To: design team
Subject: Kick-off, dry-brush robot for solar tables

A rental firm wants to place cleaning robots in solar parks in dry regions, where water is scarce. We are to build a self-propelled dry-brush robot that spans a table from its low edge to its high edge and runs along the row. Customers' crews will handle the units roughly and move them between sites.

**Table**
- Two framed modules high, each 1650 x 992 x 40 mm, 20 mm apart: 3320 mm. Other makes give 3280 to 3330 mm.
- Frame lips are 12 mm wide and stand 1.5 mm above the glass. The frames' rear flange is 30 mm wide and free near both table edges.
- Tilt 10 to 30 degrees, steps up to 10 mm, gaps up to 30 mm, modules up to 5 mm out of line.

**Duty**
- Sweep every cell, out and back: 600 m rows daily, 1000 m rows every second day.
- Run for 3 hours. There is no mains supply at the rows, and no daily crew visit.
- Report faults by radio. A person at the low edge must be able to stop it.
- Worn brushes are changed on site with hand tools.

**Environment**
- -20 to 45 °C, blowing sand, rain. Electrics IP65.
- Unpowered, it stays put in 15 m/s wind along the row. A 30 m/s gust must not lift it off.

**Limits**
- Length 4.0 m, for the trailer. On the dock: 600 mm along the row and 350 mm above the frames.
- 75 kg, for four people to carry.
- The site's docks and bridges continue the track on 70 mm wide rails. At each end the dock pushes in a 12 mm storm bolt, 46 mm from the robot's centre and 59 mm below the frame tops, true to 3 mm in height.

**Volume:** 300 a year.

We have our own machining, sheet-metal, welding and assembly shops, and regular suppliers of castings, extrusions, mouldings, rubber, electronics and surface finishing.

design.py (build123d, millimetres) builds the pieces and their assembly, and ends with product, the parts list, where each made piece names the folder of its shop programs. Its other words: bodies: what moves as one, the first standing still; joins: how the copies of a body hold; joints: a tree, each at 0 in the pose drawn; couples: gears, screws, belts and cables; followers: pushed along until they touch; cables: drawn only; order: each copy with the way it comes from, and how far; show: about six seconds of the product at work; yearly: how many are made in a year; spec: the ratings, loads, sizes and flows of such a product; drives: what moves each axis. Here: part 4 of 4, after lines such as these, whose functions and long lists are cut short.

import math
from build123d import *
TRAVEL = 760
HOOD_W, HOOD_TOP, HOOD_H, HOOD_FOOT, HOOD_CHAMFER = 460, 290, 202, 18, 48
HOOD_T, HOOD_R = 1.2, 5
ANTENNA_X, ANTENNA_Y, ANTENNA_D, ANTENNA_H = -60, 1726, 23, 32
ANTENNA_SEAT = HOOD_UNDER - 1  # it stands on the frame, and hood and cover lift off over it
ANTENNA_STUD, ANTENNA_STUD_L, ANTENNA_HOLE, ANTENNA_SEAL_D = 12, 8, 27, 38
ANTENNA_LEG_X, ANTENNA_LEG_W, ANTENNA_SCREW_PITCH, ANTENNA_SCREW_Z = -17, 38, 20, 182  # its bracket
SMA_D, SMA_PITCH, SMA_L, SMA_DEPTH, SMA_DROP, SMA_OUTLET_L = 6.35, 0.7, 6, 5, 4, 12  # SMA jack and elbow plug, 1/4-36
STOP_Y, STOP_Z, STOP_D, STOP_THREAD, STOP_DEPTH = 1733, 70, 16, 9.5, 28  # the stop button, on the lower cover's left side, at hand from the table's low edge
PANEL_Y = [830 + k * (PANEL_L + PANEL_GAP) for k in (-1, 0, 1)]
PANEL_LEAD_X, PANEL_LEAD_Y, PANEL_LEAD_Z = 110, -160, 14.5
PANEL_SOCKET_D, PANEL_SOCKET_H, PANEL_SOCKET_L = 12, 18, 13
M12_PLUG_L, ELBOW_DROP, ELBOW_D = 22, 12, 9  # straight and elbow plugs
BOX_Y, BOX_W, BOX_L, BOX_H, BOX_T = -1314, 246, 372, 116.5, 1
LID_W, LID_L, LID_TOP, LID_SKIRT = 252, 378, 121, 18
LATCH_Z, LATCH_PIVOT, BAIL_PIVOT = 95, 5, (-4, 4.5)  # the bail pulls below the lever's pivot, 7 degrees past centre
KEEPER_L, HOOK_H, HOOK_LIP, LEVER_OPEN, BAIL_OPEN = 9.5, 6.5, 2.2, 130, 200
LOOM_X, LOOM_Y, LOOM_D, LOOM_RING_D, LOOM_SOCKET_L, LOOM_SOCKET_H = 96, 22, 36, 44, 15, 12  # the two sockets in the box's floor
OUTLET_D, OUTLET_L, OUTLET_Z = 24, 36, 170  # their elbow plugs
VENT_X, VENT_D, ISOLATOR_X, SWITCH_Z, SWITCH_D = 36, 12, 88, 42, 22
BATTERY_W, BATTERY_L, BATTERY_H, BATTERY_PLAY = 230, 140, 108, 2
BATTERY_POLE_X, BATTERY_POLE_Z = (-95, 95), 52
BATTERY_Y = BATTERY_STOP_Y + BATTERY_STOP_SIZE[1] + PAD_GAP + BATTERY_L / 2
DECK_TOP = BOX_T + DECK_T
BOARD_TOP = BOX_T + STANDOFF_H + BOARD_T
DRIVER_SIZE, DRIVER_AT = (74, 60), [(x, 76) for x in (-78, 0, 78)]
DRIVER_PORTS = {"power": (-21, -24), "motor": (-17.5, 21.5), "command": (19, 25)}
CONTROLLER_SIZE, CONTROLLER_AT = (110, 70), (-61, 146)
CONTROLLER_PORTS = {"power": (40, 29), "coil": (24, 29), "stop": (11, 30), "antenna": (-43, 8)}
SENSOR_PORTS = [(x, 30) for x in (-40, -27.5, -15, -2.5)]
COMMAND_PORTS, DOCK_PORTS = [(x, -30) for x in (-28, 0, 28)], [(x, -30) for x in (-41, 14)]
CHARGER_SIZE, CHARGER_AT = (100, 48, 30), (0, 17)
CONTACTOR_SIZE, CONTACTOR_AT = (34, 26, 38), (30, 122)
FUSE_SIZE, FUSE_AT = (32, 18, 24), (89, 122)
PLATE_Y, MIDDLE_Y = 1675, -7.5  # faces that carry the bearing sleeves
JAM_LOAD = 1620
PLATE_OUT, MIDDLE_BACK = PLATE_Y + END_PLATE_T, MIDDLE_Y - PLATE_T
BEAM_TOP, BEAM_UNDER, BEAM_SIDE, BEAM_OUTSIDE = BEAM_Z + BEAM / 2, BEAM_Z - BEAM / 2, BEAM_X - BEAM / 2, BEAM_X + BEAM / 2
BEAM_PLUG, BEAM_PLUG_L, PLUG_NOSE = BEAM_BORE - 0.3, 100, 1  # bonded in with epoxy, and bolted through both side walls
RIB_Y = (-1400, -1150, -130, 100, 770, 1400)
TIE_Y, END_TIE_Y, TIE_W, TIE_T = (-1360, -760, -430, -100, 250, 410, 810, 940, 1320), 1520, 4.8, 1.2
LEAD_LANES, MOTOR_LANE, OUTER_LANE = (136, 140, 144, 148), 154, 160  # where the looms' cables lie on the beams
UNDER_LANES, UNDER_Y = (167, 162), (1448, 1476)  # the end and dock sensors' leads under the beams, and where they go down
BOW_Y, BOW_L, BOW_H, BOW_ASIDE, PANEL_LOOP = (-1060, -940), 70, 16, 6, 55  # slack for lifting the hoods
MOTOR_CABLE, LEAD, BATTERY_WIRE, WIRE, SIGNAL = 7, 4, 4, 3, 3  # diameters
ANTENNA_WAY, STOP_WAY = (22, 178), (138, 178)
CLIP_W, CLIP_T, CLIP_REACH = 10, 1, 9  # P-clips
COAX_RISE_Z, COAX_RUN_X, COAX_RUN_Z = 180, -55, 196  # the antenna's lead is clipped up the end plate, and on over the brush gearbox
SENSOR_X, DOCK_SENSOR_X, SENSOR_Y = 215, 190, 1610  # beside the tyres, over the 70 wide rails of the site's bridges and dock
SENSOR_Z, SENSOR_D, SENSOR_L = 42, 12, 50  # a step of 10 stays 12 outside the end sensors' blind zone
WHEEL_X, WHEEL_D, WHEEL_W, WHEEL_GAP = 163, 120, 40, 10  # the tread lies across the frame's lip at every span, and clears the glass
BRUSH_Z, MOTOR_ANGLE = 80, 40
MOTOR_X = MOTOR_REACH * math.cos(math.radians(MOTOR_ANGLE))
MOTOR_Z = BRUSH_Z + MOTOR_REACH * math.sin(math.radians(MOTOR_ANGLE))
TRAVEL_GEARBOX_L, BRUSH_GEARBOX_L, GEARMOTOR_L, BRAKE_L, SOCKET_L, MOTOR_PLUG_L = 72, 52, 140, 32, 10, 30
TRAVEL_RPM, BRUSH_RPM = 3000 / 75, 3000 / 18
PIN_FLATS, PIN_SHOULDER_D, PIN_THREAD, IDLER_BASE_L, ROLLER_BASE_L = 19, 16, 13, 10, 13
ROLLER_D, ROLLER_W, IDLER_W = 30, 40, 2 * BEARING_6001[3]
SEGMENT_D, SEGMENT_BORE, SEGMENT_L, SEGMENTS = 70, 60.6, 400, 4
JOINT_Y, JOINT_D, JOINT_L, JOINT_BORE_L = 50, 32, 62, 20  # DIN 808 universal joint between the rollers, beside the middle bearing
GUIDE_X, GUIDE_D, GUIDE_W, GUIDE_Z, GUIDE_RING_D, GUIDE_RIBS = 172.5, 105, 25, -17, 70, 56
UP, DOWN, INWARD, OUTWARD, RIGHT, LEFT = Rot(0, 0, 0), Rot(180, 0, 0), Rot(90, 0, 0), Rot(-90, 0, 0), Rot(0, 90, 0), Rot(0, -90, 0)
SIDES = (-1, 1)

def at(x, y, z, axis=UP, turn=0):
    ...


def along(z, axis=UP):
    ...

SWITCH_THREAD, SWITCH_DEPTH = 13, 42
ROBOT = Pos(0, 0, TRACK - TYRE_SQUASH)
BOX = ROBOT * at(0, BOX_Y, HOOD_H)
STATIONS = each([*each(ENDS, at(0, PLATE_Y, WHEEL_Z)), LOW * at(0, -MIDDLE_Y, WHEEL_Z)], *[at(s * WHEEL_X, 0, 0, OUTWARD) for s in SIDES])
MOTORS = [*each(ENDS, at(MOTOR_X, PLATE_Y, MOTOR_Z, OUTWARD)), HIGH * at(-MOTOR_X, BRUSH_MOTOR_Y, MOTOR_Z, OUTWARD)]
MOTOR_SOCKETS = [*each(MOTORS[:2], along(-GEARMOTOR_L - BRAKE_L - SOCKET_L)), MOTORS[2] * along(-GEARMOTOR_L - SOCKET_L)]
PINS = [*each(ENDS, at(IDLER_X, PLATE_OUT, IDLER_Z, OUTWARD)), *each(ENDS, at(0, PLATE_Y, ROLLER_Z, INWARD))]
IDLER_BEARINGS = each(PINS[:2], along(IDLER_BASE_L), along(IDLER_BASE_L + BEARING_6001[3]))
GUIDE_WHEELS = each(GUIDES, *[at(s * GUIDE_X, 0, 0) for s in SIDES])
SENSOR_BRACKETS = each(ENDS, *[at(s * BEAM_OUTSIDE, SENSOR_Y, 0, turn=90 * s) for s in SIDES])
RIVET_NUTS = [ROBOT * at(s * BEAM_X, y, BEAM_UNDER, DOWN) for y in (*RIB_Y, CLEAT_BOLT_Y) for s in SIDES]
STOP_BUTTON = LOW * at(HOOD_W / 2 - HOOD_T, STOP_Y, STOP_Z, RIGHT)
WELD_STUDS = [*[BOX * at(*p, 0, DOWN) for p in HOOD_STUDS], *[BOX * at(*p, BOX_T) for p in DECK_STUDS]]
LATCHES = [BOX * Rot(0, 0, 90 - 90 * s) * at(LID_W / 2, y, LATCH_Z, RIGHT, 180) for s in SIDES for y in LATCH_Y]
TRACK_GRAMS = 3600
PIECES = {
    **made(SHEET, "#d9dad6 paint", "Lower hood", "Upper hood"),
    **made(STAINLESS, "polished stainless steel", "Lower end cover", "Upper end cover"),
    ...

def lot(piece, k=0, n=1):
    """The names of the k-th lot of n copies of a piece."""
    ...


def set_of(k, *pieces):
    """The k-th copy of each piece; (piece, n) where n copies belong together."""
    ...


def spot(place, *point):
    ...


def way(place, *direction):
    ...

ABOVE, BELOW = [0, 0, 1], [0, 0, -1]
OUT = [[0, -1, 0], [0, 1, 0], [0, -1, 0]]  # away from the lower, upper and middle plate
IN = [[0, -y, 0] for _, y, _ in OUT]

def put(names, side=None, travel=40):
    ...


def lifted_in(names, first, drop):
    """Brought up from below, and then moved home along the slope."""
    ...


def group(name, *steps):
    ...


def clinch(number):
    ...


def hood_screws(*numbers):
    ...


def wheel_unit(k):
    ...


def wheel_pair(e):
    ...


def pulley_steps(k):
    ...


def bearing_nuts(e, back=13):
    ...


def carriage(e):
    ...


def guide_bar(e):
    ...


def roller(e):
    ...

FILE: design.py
def outer_end(e):
    """The stub shaft and its bearing go on through the end plate; the drive and the guides follow."""
    out, inward = OUT[e], IN[e]
    return [
        put(lot("Stub shaft", e), out, 60), put(lot("Stub screw", e, 4), out, 60), put(set_of(e, "Brush bearing", "Brush bearing ring"), out, 70),
        put(lot("Bearing bolt", e, 2), out, 35), bearing_nuts(e), put(lot("Bearing set screw", e), ABOVE, 10),
        group(f"anti-lift roller {e + 1}", put(lot("Roller pin", e)), put(lot("Anti-lift roller", e), inward, 50), put(lot("Pin circlip", 2 + e), inward, 10)),
        put(f"@anti-lift roller {e + 1}", inward, 10), put(lot("Pin bolt", 2 + e), out, 25),
        put(f"@guide bar {e + 1}", out, 80), put(lot("Span pin", e, 2), BELOW, 45), put(lot("Guide bolt", 2 + e, 2), ABOVE, 50), put(lot("Guide nut", 2 + e, 2), BELOW, 15),
        {**put(lot("Travel belt", e)), "in_place": "wound"},  # the belts are endless, and are slipped over their pulleys while slack
        {**put(lot("Belt guard", e)), "path": [[0, 0, -5], [80 * v for v in out]]}, put(lot("Guard screw", e, 2), out, 70)]


def beam(k):
    return group(f"beam {k + 1}", put(lot("Beam", k)), put(lot("Rivet nut", 0, 14)[k::2], BELOW, 18), *[put(lot("Beam plug", 2 * k + e), OUT[e], BEAM_PLUG_L + 5) for e in (0, 1)],
                 put(lot("Plug screw", k, 4), [-SIDES[k], 0, 0], 55), put(lot("Plug nut", k, 4), [SIDES[k], 0, 0], 15), *[put(dowel, OUT[e], 15) for e, dowel in enumerate(BEAM_DOWELS[k])])


BEAM_DOWELS = [("Dowel-2", "Dowel-3"), ("Dowel-1", "Dowel-4")]
CLINCHED = {**{f"Rib-{k + 1}": [2 * k + 1, 2 * k + 2] for k in range(len(RIB_Y))},
            "Lower end cover-1": [13, 14], "Upper hood-1": [15, 16], "Cover bracket-1": [17, 18]}


def clinched(name, sheet, *more):
    return group(name, put(sheet), *map(clinch, CLINCHED[sheet]), *more)


def sensor_unit(k):
    """A bracket with its end sensor; the first and the last also take a dock sensor. Each sensor has two nuts."""
    sensors = [(f"End sensor-{k + 1}", k), *{0: [("Dock sensor-1", 4)], 3: [("Dock sensor-2", 5)]}.get(k, [])]
    return group(f"sensor unit {k + 1}", put(lot("Sensor bracket", k)),
                 *[step for name, n in sensors for step in (put(name, BELOW, 20), put(lot("Sensor nut", 2 * n), BELOW, 40), put(lot("Sensor nut", 2 * n + 1), ABOVE, 15))])


def rib_steps(*ribs):
    return [step for k in ribs for step in (put(f"@rib {k + 1}", BELOW, 100), put(lot("Beam bolt", k, 2), BELOW, 130))]


def stud_nuts(numbers, side):
    return [put([f"{piece}-{n}" for n in numbers], side, 20) for piece in ("Box washer", "Box nut")]


TABLE_COPIES = set_of(0, "Table rails", ("Module end bars", 4), "Module side bars", "Module laminates", "Module cells")
ORDER = [
    *[step for k in range(6) for step in wheel_unit(k)],
    clinched("cover bracket", "Cover bracket-1"), carriage(0), carriage(1), *guide_bar(0), *guide_bar(1), roller(0), roller(1), beam(0), beam(1),
    *[clinched(f"rib {k + 1}", f"Rib-{k + 1}") for k in range(len(RIB_Y))],
    group("middle plate", put("Middle plate-1"), put(lot("Cleat", 0, 2), OUT[2], 10), put(lot("Cleat bolt", 0, 2), OUT[2], 25), put(lot("Cleat nut", 0, 2), IN[2], 15)),
    *map(sensor_unit, range(len(SENSOR_BRACKETS))),
    group("antenna", put("Antenna bracket-1"), put(set_of(0, "Antenna", "Antenna cap"), ABOVE, 20), put("Antenna nut-1", BELOW, 15)),
    group("brush drive", put("Motor plate-1"), put(set_of(0, "Brush gearbox", "Brush motor", "Brush motor shaft"), IN[1]), put(lot("Motor screw", 2, 4), OUT[1], 20), *pulley_steps(6)),

    # The box is built, wired and tested on the bench
    group("lid", put("Lid-1"), *[put(lot("Latch keeper", k), way(latch, 0, 0, 1), 10) for k, latch in enumerate(LATCHES)], put("Lid gasket-1", BELOW, 25)),
    group("electronics plate", put("Electronics plate-1"), put(lot("Standoff", 0, 16) + lot("Stud", 0, 6), BELOW, 15), put(lot("Thermal pad", 0, 3), ABOVE, 15),
          put(lot("Driver board", 0, 3) + set_of(0, "Controller board", "Charger", "Contactor", "Fuse holder"), ABOVE, 20), put(lot("Board screw", 0, 16) + lot("Stud nut", 0, 6), ABOVE, 12)),
    group("battery stop", put("Battery stop-1"), put("Battery pad-1", OUT[1], 10)),
    group("battery clamp", put("Battery clamp-1"), put(["Battery pad-2", "Battery pad-3"], BELOW, 10)),
    group("box", put("Box-1"), put(lot("Weld stud", 0, 4), BELOW, 10), put(lot("Weld stud", 0, 7)[4:], ABOVE, 126),
          *[put(set_of(k, "Latch base", "Latch lever", "Latch bail"), way(latch, 0, 0, 1), 15) for k, latch in enumerate(LATCHES)],
          put("@electronics plate", ABOVE, 126), *stud_nuts([7], ABOVE), put(lot("Loom socket", 0, 2), ABOVE, 126), put(lot("Loom nut", 0, 2), BELOW, 20),
          put(set_of(0, "Vent", "Isolator"), OUT[1], 50), put("Vent nut-1", IN[1], 10), put("Switch nut-1", IN[1], 44),
          put("@battery stop", ABOVE, 126), put("Battery-1", ABOVE, 126), put("@battery clamp", ABOVE, 126), put(lot("Sealing washer", 0, 3), OUT[0], 5), put(lot("Wall screw", 0, 3), OUT[0], 12), *stud_nuts([5, 6], ABOVE),
          {**put("@lid", ABOVE), "aside": {f"Latch bail-{k + 1}": way(latch, 0, 0, 8) for k, latch in enumerate(LATCHES)}}),  # the bails are swung clear

    # The hoods and the lower cover are plugged to the looms while they are held off the frame; no lead goes to the upper cover
    clinched("lower cover", "Lower end cover-1", put("Lower lap seal-1", ABOVE, 120), put("Stop button-1", way(STOP_BUTTON, 0, 0, 1), 15),
             *[put(name, way(STOP_BUTTON, 0, 0, -1), 15) for name in set_of(0, "Stop nut", "Stop contacts", "Stop plug")]),
    group("lower hood", put("Lower hood-1"), put("@box", ABOVE), *stud_nuts([1, 2, 3, 4], BELOW), put(lot("Loom plug", 0, 2), BELOW, 15)),
    clinched("upper hood", "Upper hood-1", put(lot("Lap standoff", 0, 2), BELOW, 8), put("Upper lap seal-1", ABOVE, 120),
             put(lot("Panel socket", 0, 3), ABOVE, 18), put(lot("Socket nut", 0, 3), BELOW, 15),
             *[put(set_of(k, "Panel frame", "Panel laminate", "Panel cells", "Panel junction box"), ABOVE) for k in range(3)], put(lot("Panel screw", 0, 12), BELOW, 15), put(lot("Panel plug", 0, 3), BELOW, 12)),
    group("upper cover", put("Upper end cover-1"), put("Antenna seal-1", BELOW, 10)),

    # The frame comes first, and each piece is bolted as it arrives
    put("@beam 1"), put("@rib 2", BELOW, 100), put("Beam bolt-3", BELOW, 130), put("@beam 2", ABOVE, 90), put("Beam bolt-4", BELOW, 130), *rib_steps(4),
    put("@middle plate", BELOW, 100), put(lot("Beam bolt", 6, 2), BELOW, 130), *wheel_pair(2), *rib_steps(0, 2, 3, 5),
    *[step for e in (0, 1) for step in (put(f"@carriage {e + 1}", OUT[e], 200), put(lot("End plate screw", e, 4), OUT[e], 30))],
    # The bristles leave no room to draw the middle nuts off their bolts, so these are turned into the held nuts
    put("@roller 1", BELOW, 200), bearing_nuts(2, 5), put(lot("Middle bearing bolt", 0, 2), OUT[1], 26), put("Bearing set screw-3", ABOVE, 10), *outer_end(0),
    lifted_in("@roller 2", [0, JOINT_BORE_L + 1, 0], 200), put("Joint set screw-1", ABOVE, 10), *outer_end(1),
    put("@brush drive", OUT[1], 160), put(lot("Motor plate bolt", 0, 3), OUT[1], 20), *pulley_steps(7), {**put("Brush belt-1"), "in_place": "wound"},
    put("@antenna", ABOVE, 60), put(lot("Antenna screw", 0, 2), OUT[1], 15),
    *[step for k, bracket in enumerate(SENSOR_BRACKETS) for step in (put(f"@sensor unit {k + 1}", way(bracket, 0, -1, 0), 60), put(lot("Sensor screw", k, 2), way(bracket, 0, -1, 0), 15))],

    # The two finished looms are laid on the beams from above
    *[put(lot("Motor plug", k), IN[min(k, 1)], 15) for k in range(3)], put(lot("Sensor plug", 0, 6), ABOVE, 12), {**put("Antenna plug-1"), "path": [[0, 0, -SMA_DEPTH - 1], [0, 40, 0]]},
    put(lot("Cable clip", 0, 2), IN[1], 10), put(lot("Clip screw", 0, 2), IN[1], 15), {**put(lot("Cable tie", 0, 2 * len(TIE_Y)) + lot("End tie", 0, 4)), "in_place": "tied"},
    put("@lower cover", OUT[0], 70), *hood_screws(17, 18), put("@lower hood", ABOVE, 200), *hood_screws(1, 2, 3, 4, 5, 6, 13, 14),
    put("@upper hood", ABOVE, 200), *hood_screws(7, 8, 9, 10, 11, 12), put("Seam strip-1", ABOVE, 200), put("@upper cover", ABOVE, 200), *hood_screws(15, 16, 19, 20),
    put(TABLE_COPIES, [1, 0, 0], 1300),  # the table stands, and the robot is run onto it from the row's end
]


def named_in(steps):
    return [name for step in steps for name in (named_in(step["steps"]) if "group" in step else step["put"]) if name[0] != "@"]


def pulley_set(k):
    return set_of(k, "Pulley", "Pulley key", ("Pulley set screw", 2))


WHEEL_NAMES = ["lower right wheel", "lower left wheel", "upper left wheel", "upper right wheel", "middle right wheel", "middle left wheel"]
GUIDE_NAMES = [name.replace("wheel", "guide wheel") for name in WHEEL_NAMES[:4]]
END_NAMES = ["lower", "upper"]

# What turns on the chassis: its copies, and a place on its axis
TURNING = {
    **{name: (set_of(k, "Axle", ("Wheel bearing inner ring", 2), "Bearing spacer", "Axle circlip", "Wheel key", "Wheel hub", "Running tyre", "Wheel washer", "Wheel screw") + (pulley_set(k) if k < 4 else []), STATIONS[k])
       for k, name in enumerate(WHEEL_NAMES)},
    **{f"{name} travel motor": (lot("Travel motor shaft", e) + pulley_set(4 + e), MOTORS[e]) for e, name in enumerate(END_NAMES)},
    **{f"{name} idler": (lot("Idler outer ring", e, 2), IDLER_BEARINGS[2 * e + 1]) for e, name in enumerate(END_NAMES)},
    **{f"{name} anti-lift roller": (lot("Anti-lift roller", e), PINS[2 + e] * along(ROLLER_BASE_L + ROLLER_W / 2)) for e, name in enumerate(END_NAMES)},
    **{name: (set_of(k, "Guide hub", "Guide tyre", ("Guide bearing outer ring", 2), "Guide circlip"), GUIDE_WHEELS[k]) for k, name in enumerate(GUIDE_NAMES)},
    "brush motor": (lot("Brush motor shaft") + pulley_set(6), MOTORS[2]),
    "brush": (set_of(0, ("Brush core", 2), ("Core plug", 4), ("Core pin", 4), *[(p, 2 * SEGMENTS) for p in ("Brush sleeve", "Brush tufts", "Brush screw", "Brush nut")],
                     ("Stub shaft", 2), "Middle shaft", "Joint stub", ("Stub screw", 16), "Brush joint", "Joint boot", ("Brush key", 2), ("Joint set screw", 2),
                     ("Brush bearing ring", 3), ("Bearing set screw", 3)) + pulley_set(7), ROBOT * at(0, 0, BRUSH_Z, OUTWARD)),
}
MOVING = {
    **{name: names for name, (names, _) in TURNING.items()},
    "lid": set_of(0, "Lid", "Lid gasket", ("Latch keeper", len(LATCHES))),
    **{f"{part} {k + 1}": lot(f"Latch {part}", k) for part in ("lever", "bail") for k in range(len(LATCHES))},
}
CHASSIS = [name for name in named_in(ORDER) if name not in TABLE_COPIES and not any(name in names for names in MOVING.values())]

JOINTS = [
    # The robot runs the whole row, 1000 m and more; the range is that of the table drawn
    {"name": "travel", "type": "slide", "on": "table", "moves": "chassis", "at": spot(ROBOT, 0, 0, 0), "axis": [1, 0, 0], "range": [-TRAVEL, TRAVEL]},
    *[{"name": name, "type": "hinge", "on": "chassis", "moves": name, "at": spot(place, 0, 0, 0), "axis": [abs(v) for v in way(place, 0, 0, 1)]} for name, (_, place) in TURNING.items()],
    # A hand lifts the lever, which slackens the bail; only then does the bail swing out of the keeper's hook and free the lid
    {"name": "lid", "type": "slide", "on": "chassis", "moves": "lid", "at": spot(BOX, 0, 0, LID_TOP), "axis": ABOVE, "range": [0, 2 * LID_SKIRT], "comes_out": True,
     "after": {f"{part} {k + 1}": angle for part, angle in (("lever", LEVER_OPEN), ("bail", BAIL_OPEN)) for k in range(len(LATCHES))}, "holds_by": "hand"},
    *[joint for k, latch in enumerate(LATCHES) for joint in (
        {"name": f"lever {k + 1}", "type": "hinge", "on": "chassis", "moves": f"lever {k + 1}", "at": spot(latch, 0, 0, LATCH_PIVOT), "axis": way(latch, 0, 1, 0), "range": [0, LEVER_OPEN],
         "holds_by": set_of(k, "Latch bail", "Latch keeper")},
        {"name": f"bail {k + 1}", "type": "hinge", "on": f"lever {k + 1}", "moves": f"bail {k + 1}", "at": spot(latch, BAIL_PIVOT[0], 0, BAIL_PIVOT[1]), "axis": way(latch, 0, -1, 0), "range": [0, BAIL_OPEN]})],
]
# Until the hand swings it out, a bail leans on its keeper
FOLLOWERS = [{"joint": f"bail {k + 1}", "between": [*set_of(k, "Latch bail", "Latch keeper"), "Lid-1", "Box-1"], "toward": -1} for k in range(len(LATCHES))]

# The motors turn the wheels, and these the travel; the couples run the other way round
COUPLES = [
    *[{"follows": WHEEL_NAMES[k], "drive": "travel", "between": [f"Running tyre-{k + 1}", f"Module end bars-{bar}"], "friction": True, "ratio": round(math.degrees(2 / WHEEL_D), 4)} for k, bar in ((0, 1), (2, 4), (4, 3), (5, 3))],
    *[{"follows": GUIDE_NAMES[k], "drive": "travel", "between": [f"Guide tyre-{k + 1}", "Module end bars-4"], "friction": True, "ratio": -round(math.degrees(2 / GUIDE_D), 4)} for k in (2, 3)],
    *[couple for e, name in enumerate(END_NAMES) for couple in (
        {"follows": WHEEL_NAMES[2 * e + 1], "drive": WHEEL_NAMES[2 * e], "between": [f"Pulley-{2 * e + 2}", f"Pulley-{2 * e + 1}"], "belt": f"Travel belt-{e + 1}"},
        {"follows": f"{name} travel motor", "drive": WHEEL_NAMES[2 * e], "between": [f"Pulley-{5 + e}", f"Pulley-{2 * e + 1}"], "belt": f"Travel belt-{e + 1}"},
        {"follows": f"{name} idler", "drive": WHEEL_NAMES[2 * e], "between": [f"Idler outer ring-{2 * e + 1}", f"Pulley-{2 * e + 1}"], "belt": f"Travel belt-{e + 1}", "crossed": True})],
    {"follows": "brush motor", "drive": "brush", "between": ["Pulley-7", "Pulley-8"], "belt": "Brush belt-1"},
]

JOINS = [
    *[[f"Clinch nut-{n}", sheet, "press"] for sheet, nuts in CLINCHED.items() for n in nuts],
    *[[name, "Electronics plate-1", "press"] for name in lot("Standoff", 0, 16) + lot("Stud", 0, 6)],
    *[[ring, f"Axle-{k + 1}", "press"] for k in range(6) for ring in lot("Wheel bearing inner ring", k, 2)],
    *[[ring, f"Guide hub-{k + 1}", "press"] for k in range(4) for ring in lot("Guide bearing outer ring", k, 2)],
    *[[*set_of(k, "Running tyre", "Wheel hub"), "overmould"] for k in range(6)],
    *[[*set_of(k, "Guide tyre", "Guide hub"), "overmould"] for k in range(4)],
    ["Lower lap seal-1", "Lower end cover-1", "glue"], ["Upper lap seal-1", "Upper hood-1", "glue"], ["Seam strip-1", "Upper hood-1", "glue"], ["Antenna seal-1", "Upper end cover-1", "glue"],
    *[[plug, f"Beam-{k + 1}", "glue"] for k in (0, 1) for plug in lot("Beam plug", k, 2)],
    *[[pin, piece, "press"] for e in (0, 1) for pin in lot("Span pin", e, 2) for piece in set_of(e, "Crossbar", "Top guide plate", "Bottom guide plate")],
    *[[*set_of(k, part, "Panel laminate"), "glue"] for k in range(3) for part in ("Panel frame", "Panel cells", "Panel junction box")],
    *[[plug, f"Brush core-{e + 1}", "glue"] for e in (0, 1) for plug in lot("Core plug", e, 2)],
    *[[pin, plug, "press"] for pin, plug in zip(lot("Core pin", 0, 4), lot("Core plug", 0, 4))],
    *[[dowel, f"Beam plug-{2 * k + e + 1}", "press"] for k, dowels in enumerate(BEAM_DOWELS) for e, dowel in enumerate(dowels)],
    ["Lid gasket-1", "Lid-1", "glue"], ["Battery pad-1", "Battery stop-1", "glue"], ["Battery pad-2", "Battery clamp-1", "glue"], ["Battery pad-3", "Battery clamp-1", "glue"],
    *[[name, "Electronics plate-1", "glue"] for name in lot("Thermal pad", 0, 3)],
    *[[name, "Box-1", "weld"] for name in lot("Weld stud", 0, len(WELD_STUDS))],  # by capacitor discharge
    *[[name, "Box-1", "weld"] for name in lot("Latch base", 0, len(LATCHES))],  # spot welds
    *[[name, "Lid-1", "weld"] for name in lot("Latch keeper", 0, len(LATCHES))],
    *[[name, "Upper hood-1", "press"] for name in lot("Lap standoff", 0, 2)],
    *[[name, f"Beam-{k % 2 + 1}", "crimp"] for k, name in enumerate(lot("Rivet nut", 0, len(RIVET_NUTS)))],  # upset in its hole with a rivet tool
    *[[name, f"Beam-{k + 1}", "tie"] for k in (0, 1) for name in set_of(k, ("Cable tie", len(TIE_Y)), ("End tie", 2))],
]

# Panels, 3 x 18 V 1.1 A in parallel (26 V open at -20 C) -> step-up charger -> battery, behind the fuse. Each has a two-core lead with a plug under the hood.
# Battery, 25.6 V 30 Ah -> 25 A fuse -> isolator -> controller (0.5 A), and on through the contactor -> three driver boards (thin-wall 4 mm2, then 2.5 mm2).
# The stop button lies in series with the contactor's coil and the controller's switch: it cuts all drives, so that the brakes shut, and leaves the radio on.
# Controller: 5 V 1 A and 3.3 V 0.3 A. It switches the sensors' supply (25.6 V 0.14 A) on only for a run, reads four end and two dock sensors (three cores each), and commands each driver over four cores.
# An end sensor conducts while it sees a module or a rail within 65, so the robot follows the site's rails over bridges, onto its dock, and 300 past the last module, which is so swept to its edge.
# When one sees nothing, or its lead breaks, the robot slows at once to 50 mm/s and feels over gaps of 30; else it stands 38 past the edge, of the 42.5 by which the sensors lead the guide wheels.
# A magnet in each of the dock's rails stops that end within 4, from the same low speed, so that the robot stands square before the storm bolts.
# It proves the lock by creeping against the bolts: each end must stall within its slot. Rails, magnets, bolts and buffers belong to the site.
# Drivers 1, 2 and 3 run the lower travel motor, the brush motor and the upper travel motor (4, 10 and 4 A at most), and feed their Hall sensors with 5 V.
# Drivers 1 and 3 hold their motors' brakes open (25.6 V 0.3 A) while the robot travels. One cable of 3 x 1.5 and 7 x 0.14 mm2 reaches each motor.
# Outside the box all cables belong to two looms, one on each beam, with a plug at every end; none hangs over the brush.
# Their loops and bows let the hoods be lifted by 200, and the lower cover be drawn off by 100, to be unplugged.
# The plugs on the boards' sockets are left off

BEND_DIAMETERS = 3.25


def cable(d, colour, route):
    """A cable on the chassis, straight between its corners and bent round each."""
    points = [(ROBOT * Pos(p)).position for p in route]
    ways = [(b - a).normalized() for a, b in zip(points, points[1:])]
    through = [(points[0], ways[0])]
    for corner, arriving, leaving in zip(points[1:], ways, ways[1:]):
        back = BEND_DIAMETERS * d * math.tan(math.radians(arriving.get_angle(leaving)) / 2)
        through += [(corner - arriving * back, arriving), (corner + leaving * back, leaving)]
    through.append((points[-1], ways[-1]))
    return {"d": d, "finish": f"{colour} rubber", "through": [["chassis", [round(v, 2) for v in p], [round(v, 4) for v in w]] for p, w in through]}


def boxed(*points):
    return [(x, BOX_Y + y, HOOD_H + z) for x, y, z in points]


def terminal(centre, place, z=BOARD_TOP, aside=0):
    return centre[0] + place[0] + aside, centre[1] + place[1], z


def top_terminal(centre, size, x, y=0):
    return terminal(centre, (x, y), DECK_TOP + size[2])


def hop(start, height, end):
    """Up from one terminal in the box, across, and down into another."""
    return boxed(start, (*start[:2], height), (*end[:2], height), end)


def bows(lane, top):
    """Slack on top of a beam."""
    shape = ((-BOW_L / 2, 0), (-BOW_L / 5, 1), (BOW_L / 5, 1), (BOW_L / 2, 0))
    return [(lane - up * BOW_ASIDE, y + step, top + up * BOW_H) for y in BOW_Y for step, up in shape]


def loom_cable(d, colour, start, height, side, seat, turn, lane, lane_end, *tail):
    """Its run in the box, from a terminal to the loom's socket; and its run from the plug, over onto its lane on the beam and on to the points of tail.
    seat: its place in socket and plug. turn: how far from the plug it crosses to the beam, which gives the loop of a cable that goes down the slope. X counts outward on its side."""
    x, y, z, top = LOOM_X + seat[0], BOX_Y + LOOM_Y + OUTLET_L, OUTLET_Z + seat[1], BEAM_TOP + d / 2
    route = [(x, y, z), (x, y + turn, z), (lane, y + turn, top), *(bows(lane, top) if lane_end > y else []), (lane, lane_end, top), *tail]
    return [cable(d, colour, hop(start, height, (side * x, LOOM_Y + seat[1], BOX_T + LOOM_SOCKET_H))), cable(d, colour, [(side * x, y, z) for x, y, z in route])]


def motor_cable(k, side, end, height, socket):
    plug = abs(socket.position.Y) - MOTOR_PLUG_L
    seat, turn = ((1, 5), 84) if end > 0 else ((0, -2.5), 70)
    return loom_cable(MOTOR_CABLE, "black", terminal(DRIVER_AT[k], DRIVER_PORTS["motor"]), height, side, seat, turn, MOTOR_LANE, end * (plug - 35),
                      (MOTOR_X, end * (plug - 35), BEAM_TOP + MOTOR_CABLE / 2), (MOTOR_X, end * (plug - 5), MOTOR_Z), (MOTOR_X, end * plug, MOTOR_Z))


def sensor_cable(port, side, end, height, seat, turn, lane, dock=False):
    """It leaves the beam on the inside, and runs on beneath it through the end tie."""
    x, y, under, sensor = BEAM_SIDE - 5, UNDER_Y[dock], UNDER_LANES[dock], DOCK_SENSOR_X if dock else SENSOR_X
    top, bottom, plug, outlet = BEAM_TOP + LEAD / 2, BEAM_UNDER - LEAD / 2, SENSOR_Z + SENSOR_L + ELBOW_DROP, SENSOR_Y - M12_PLUG_L
    tail = [(x, y - 21, top), (x, y, top), (x, y, bottom - 5), (under, y, bottom - 5), (under, END_TIE_Y - 20, bottom), (under, END_TIE_Y + 15, bottom), (sensor, outlet - 15, plug), (sensor, outlet, plug)]
    return loom_cable(LEAD, "grey", terminal(CONTROLLER_AT, port), height, side, seat, turn, lane, end * (y - 56), *[(x, end * y, z) for x, y, z in tail])


def panel_lead(k, height, seat, turn):
    """It runs on past its plug, and comes back in a loop."""
    outlet, plug = PANEL_Y[k] + PANEL_LEAD_Y + M12_PLUG_L, HOOD_H - PANEL_SOCKET_L - ELBOW_DROP
    return loom_cable(LEAD, "black", top_terminal(CHARGER_AT, CHARGER_SIZE, 40 - 12 * k), height, 1, seat, turn, LEAD_LANES[k], outlet + PANEL_LOOP,
                      (PANEL_LEAD_X, outlet + PANEL_LOOP, plug), (PANEL_LEAD_X, outlet, plug))


def antenna_cable():
    """It stays on the left beam up to the end plate, and crosses to the grommet in two clips, beyond the brush's end."""
    lane, way_x, y, z = LEAD_LANES[1], ANTENNA_WAY[0], PLATE_Y - CLIP_T - SIGNAL / 2, ANTENNA_SEAT - ANTENNA_STUD_L - SMA_L - SMA_DROP
    tail = [(-lane, y, COAX_RUN_Z), (COAX_RUN_X + 15, y, COAX_RUN_Z), (way_x - 20, y - 12, z), (way_x, y - 12, z), (way_x, PLATE_OUT + 12, z),
            (ANTENNA_LEG_X, ANTENNA_Y, z), (ANTENNA_X + SMA_OUTLET_L, ANTENNA_Y, z)]
    return loom_cable(SIGNAL, "black", terminal(CONTROLLER_AT, CONTROLLER_PORTS["antenna"]), 70, -1, (-4.5, 5), 98, lane, y, *[(-x, y, z) for x, y, z in tail])


def stop_lead():
    """Its loop lies between the belt and the cover."""
    (x, z), loop, plug = STOP_WAY, 80, HOOD_W / 2 - HOOD_T - STOP_DEPTH - SOCKET_L - M12_PLUG_L
    return loom_cable(LEAD, "grey", terminal(CONTROLLER_AT, CONTROLLER_PORTS["stop"]), 53, -1, (-6, -3), 74, OUTER_LANE, 100 - PLATE_Y,
                      (x, 40 - PLATE_Y, z), (x, -STOP_Y, z), (loop, -STOP_Y, z), (loop, -STOP_Y, STOP_Z), (plug, -STOP_Y, STOP_Z))


def from_pole(d, colour, pole, seat, end, *via):
    """From one of the battery's poles to a terminal."""
    x, y, z = BATTERY_POLE_X[pole] + seat[0], BATTERY_Y + BATTERY_L / 2 + 6, BATTERY_POLE_Z + seat[1]
    return cable(d, colour, boxed((x, y, z), (x, y + 20, z), *[(*p, z) for p in via], (*end[:2], z), end))


def from_isolator(d, x, height, end):
    """From the isolator's back to a terminal."""
    y = BOX_L / 2 - SWITCH_DEPTH
    return cable(d, "red", boxed((ISOLATOR_X + x, y, SWITCH_Z)) + hop((ISOLATOR_X + x, y - BEND_DIAMETERS * d - 0.5, SWITCH_Z), height, end))


FUSE_IN, FUSE_OUT = (top_terminal(FUSE_AT, FUSE_SIZE, x) for x in (10, -6))

CABLES = [
    *motor_cable(0, -1, -1, 65, MOTOR_SOCKETS[0]), *motor_cable(1, -1, 1, 38, MOTOR_SOCKETS[2]), *motor_cable(2, 1, 1, 37, MOTOR_SOCKETS[1]),
    *sensor_cable(SENSOR_PORTS[0], -1, -1, 74, (6, -3), 62, LEAD_LANES[0]), *sensor_cable(SENSOR_PORTS[1], -1, 1, 42, (-8.5, 1), 103, LEAD_LANES[0]),
    *sensor_cable(SENSOR_PORTS[2], 1, -1, 67, (6, -3), 62, LEAD_LANES[0]), *sensor_cable(SENSOR_PORTS[3], 1, 1, 57, (-5, 5), 89, LEAD_LANES[3]),
    *sensor_cable(DOCK_PORTS[0], 1, -1, 57, (2, -3), 67, LEAD_LANES[1], dock=True), *sensor_cable(DOCK_PORTS[1], 1, 1, 74, (7, 4), 76, OUTER_LANE, dock=True),
    *panel_lead(0, 48, (-6, -3), 103), *panel_lead(1, 52, (-2, -3), 98), *panel_lead(2, 56, (-8.5, 1), 93), *antenna_cable(), *stop_lead(),
    *[cable(LEAD, "black", [(PANEL_LEAD_X - x, y + PANEL_LEAD_Y, HOOD_H + PANEL_LEAD_Z) for x in (27, PANEL_SOCKET_D / 2 + 2)]) for y in PANEL_Y],
    from_pole(BATTERY_WIRE, "red", 1, (0, 0), FUSE_IN, (112, 10), (112, 90)),
    cable(BATTERY_WIRE, "red", boxed(FUSE_OUT, (*FUSE_OUT[:2], SWITCH_Z), (FUSE_OUT[0], BOX_L / 2 - SWITCH_DEPTH, SWITCH_Z))),
    from_isolator(BATTERY_WIRE, 6, 76, top_terminal(CONTACTOR_AT, CONTACTOR_SIZE, 11)),
    from_isolator(WIRE, 1, 71, terminal(CONTROLLER_AT, CONTROLLER_PORTS["power"], aside=2)),
    from_pole(WIRE, "black", 0, (-3, -3), terminal(CONTROLLER_AT, CONTROLLER_PORTS["power"], aside=-2), (-114, 10), (-114, 120)),
    cable(WIRE, "red", hop(top_terminal(CHARGER_AT, CHARGER_SIZE, -20), 45, top_terminal(FUSE_AT, FUSE_SIZE, -11))),
    from_pole(WIRE, "black", 0, (3, 3), top_terminal(CHARGER_AT, CHARGER_SIZE, -36)),
    *[cable(WIRE, "red", hop(top_terminal(CONTACTOR_AT, CONTACTOR_SIZE, 3.5 * k - 4), height, terminal(DRIVER_AT[k], DRIVER_PORTS["power"], aside=2.5))) for k, height in enumerate((63, 53, 53))],
    *[from_pole(WIRE, "black", 0, seat, terminal(centre, DRIVER_PORTS["power"], aside=-2.5), *via) for centre, seat, via in zip(DRIVER_AT, [(-3, 3), (0, 0), (3, -3)], [[(-106, 15)], [], []])],
    cable(SIGNAL, "grey", hop(terminal(CONTROLLER_AT, CONTROLLER_PORTS["coil"]), 60, top_terminal(CONTACTOR_AT, CONTACTOR_SIZE, -11))),
    *[cable(SIGNAL, "grey", hop(terminal(CONTROLLER_AT, port), 34 + 4 * k, terminal(centre, DRIVER_PORTS["command"]))) for k, (port, centre) in enumerate(zip(COMMAND_PORTS, DRIVER_AT))],
]

product = {
    "name": "Row-spanning dry-brush solar panel cleaning robot",
    "yearly": 300,
    "pieces": PIECES,
    "bodies": {"table": TABLE_COPIES, "chassis": CHASSIS, **MOVING},
    "joins": JOINS,
    "joints": JOINTS,
    "couples": COUPLES,
    "followers": FOLLOWERS,
    "drives": [
        *[{"joint": WHEEL_NAMES[2 * e], "by": set_of(e, "Travel motor", "Travel motor shaft"), "rated": 6, "peak": 12, "speed": 6 * TRAVEL_RPM, "brake": True} for e in (0, 1)],
        {"joint": "brush", "by": set_of(0, "Brush motor", "Brush motor shaft"), "rated": 5, "peak": 9, "speed": round(6 * BRUSH_RPM), "brake": False}],
    "cables": CABLES,
    "order": ORDER,
    "show": [{"move": {"brush": -720}, "seconds": 0.8}, {"move": {"travel": 600, "brush": -3200}, "seconds": 2.5, "steady": True}, {"move": {"travel": -300, "brush": 400}, "seconds": 3.6, "steady": True}],
    "spec": {"size": [None, 3800, None], "grams": 63000 + TRACK_GRAMS, "volts": 25.6, "watts": 240, "ip": 65, "run_hours": 3,
             "loads": [{"joint": "brush", "newton_metres": 9}, {"joint": WHEEL_NAMES[0], "newton_metres": 12}, {"on": "Guide tyre-3", "newtons": JAM_LOAD, "way": [0, 1, 0]}]},
}
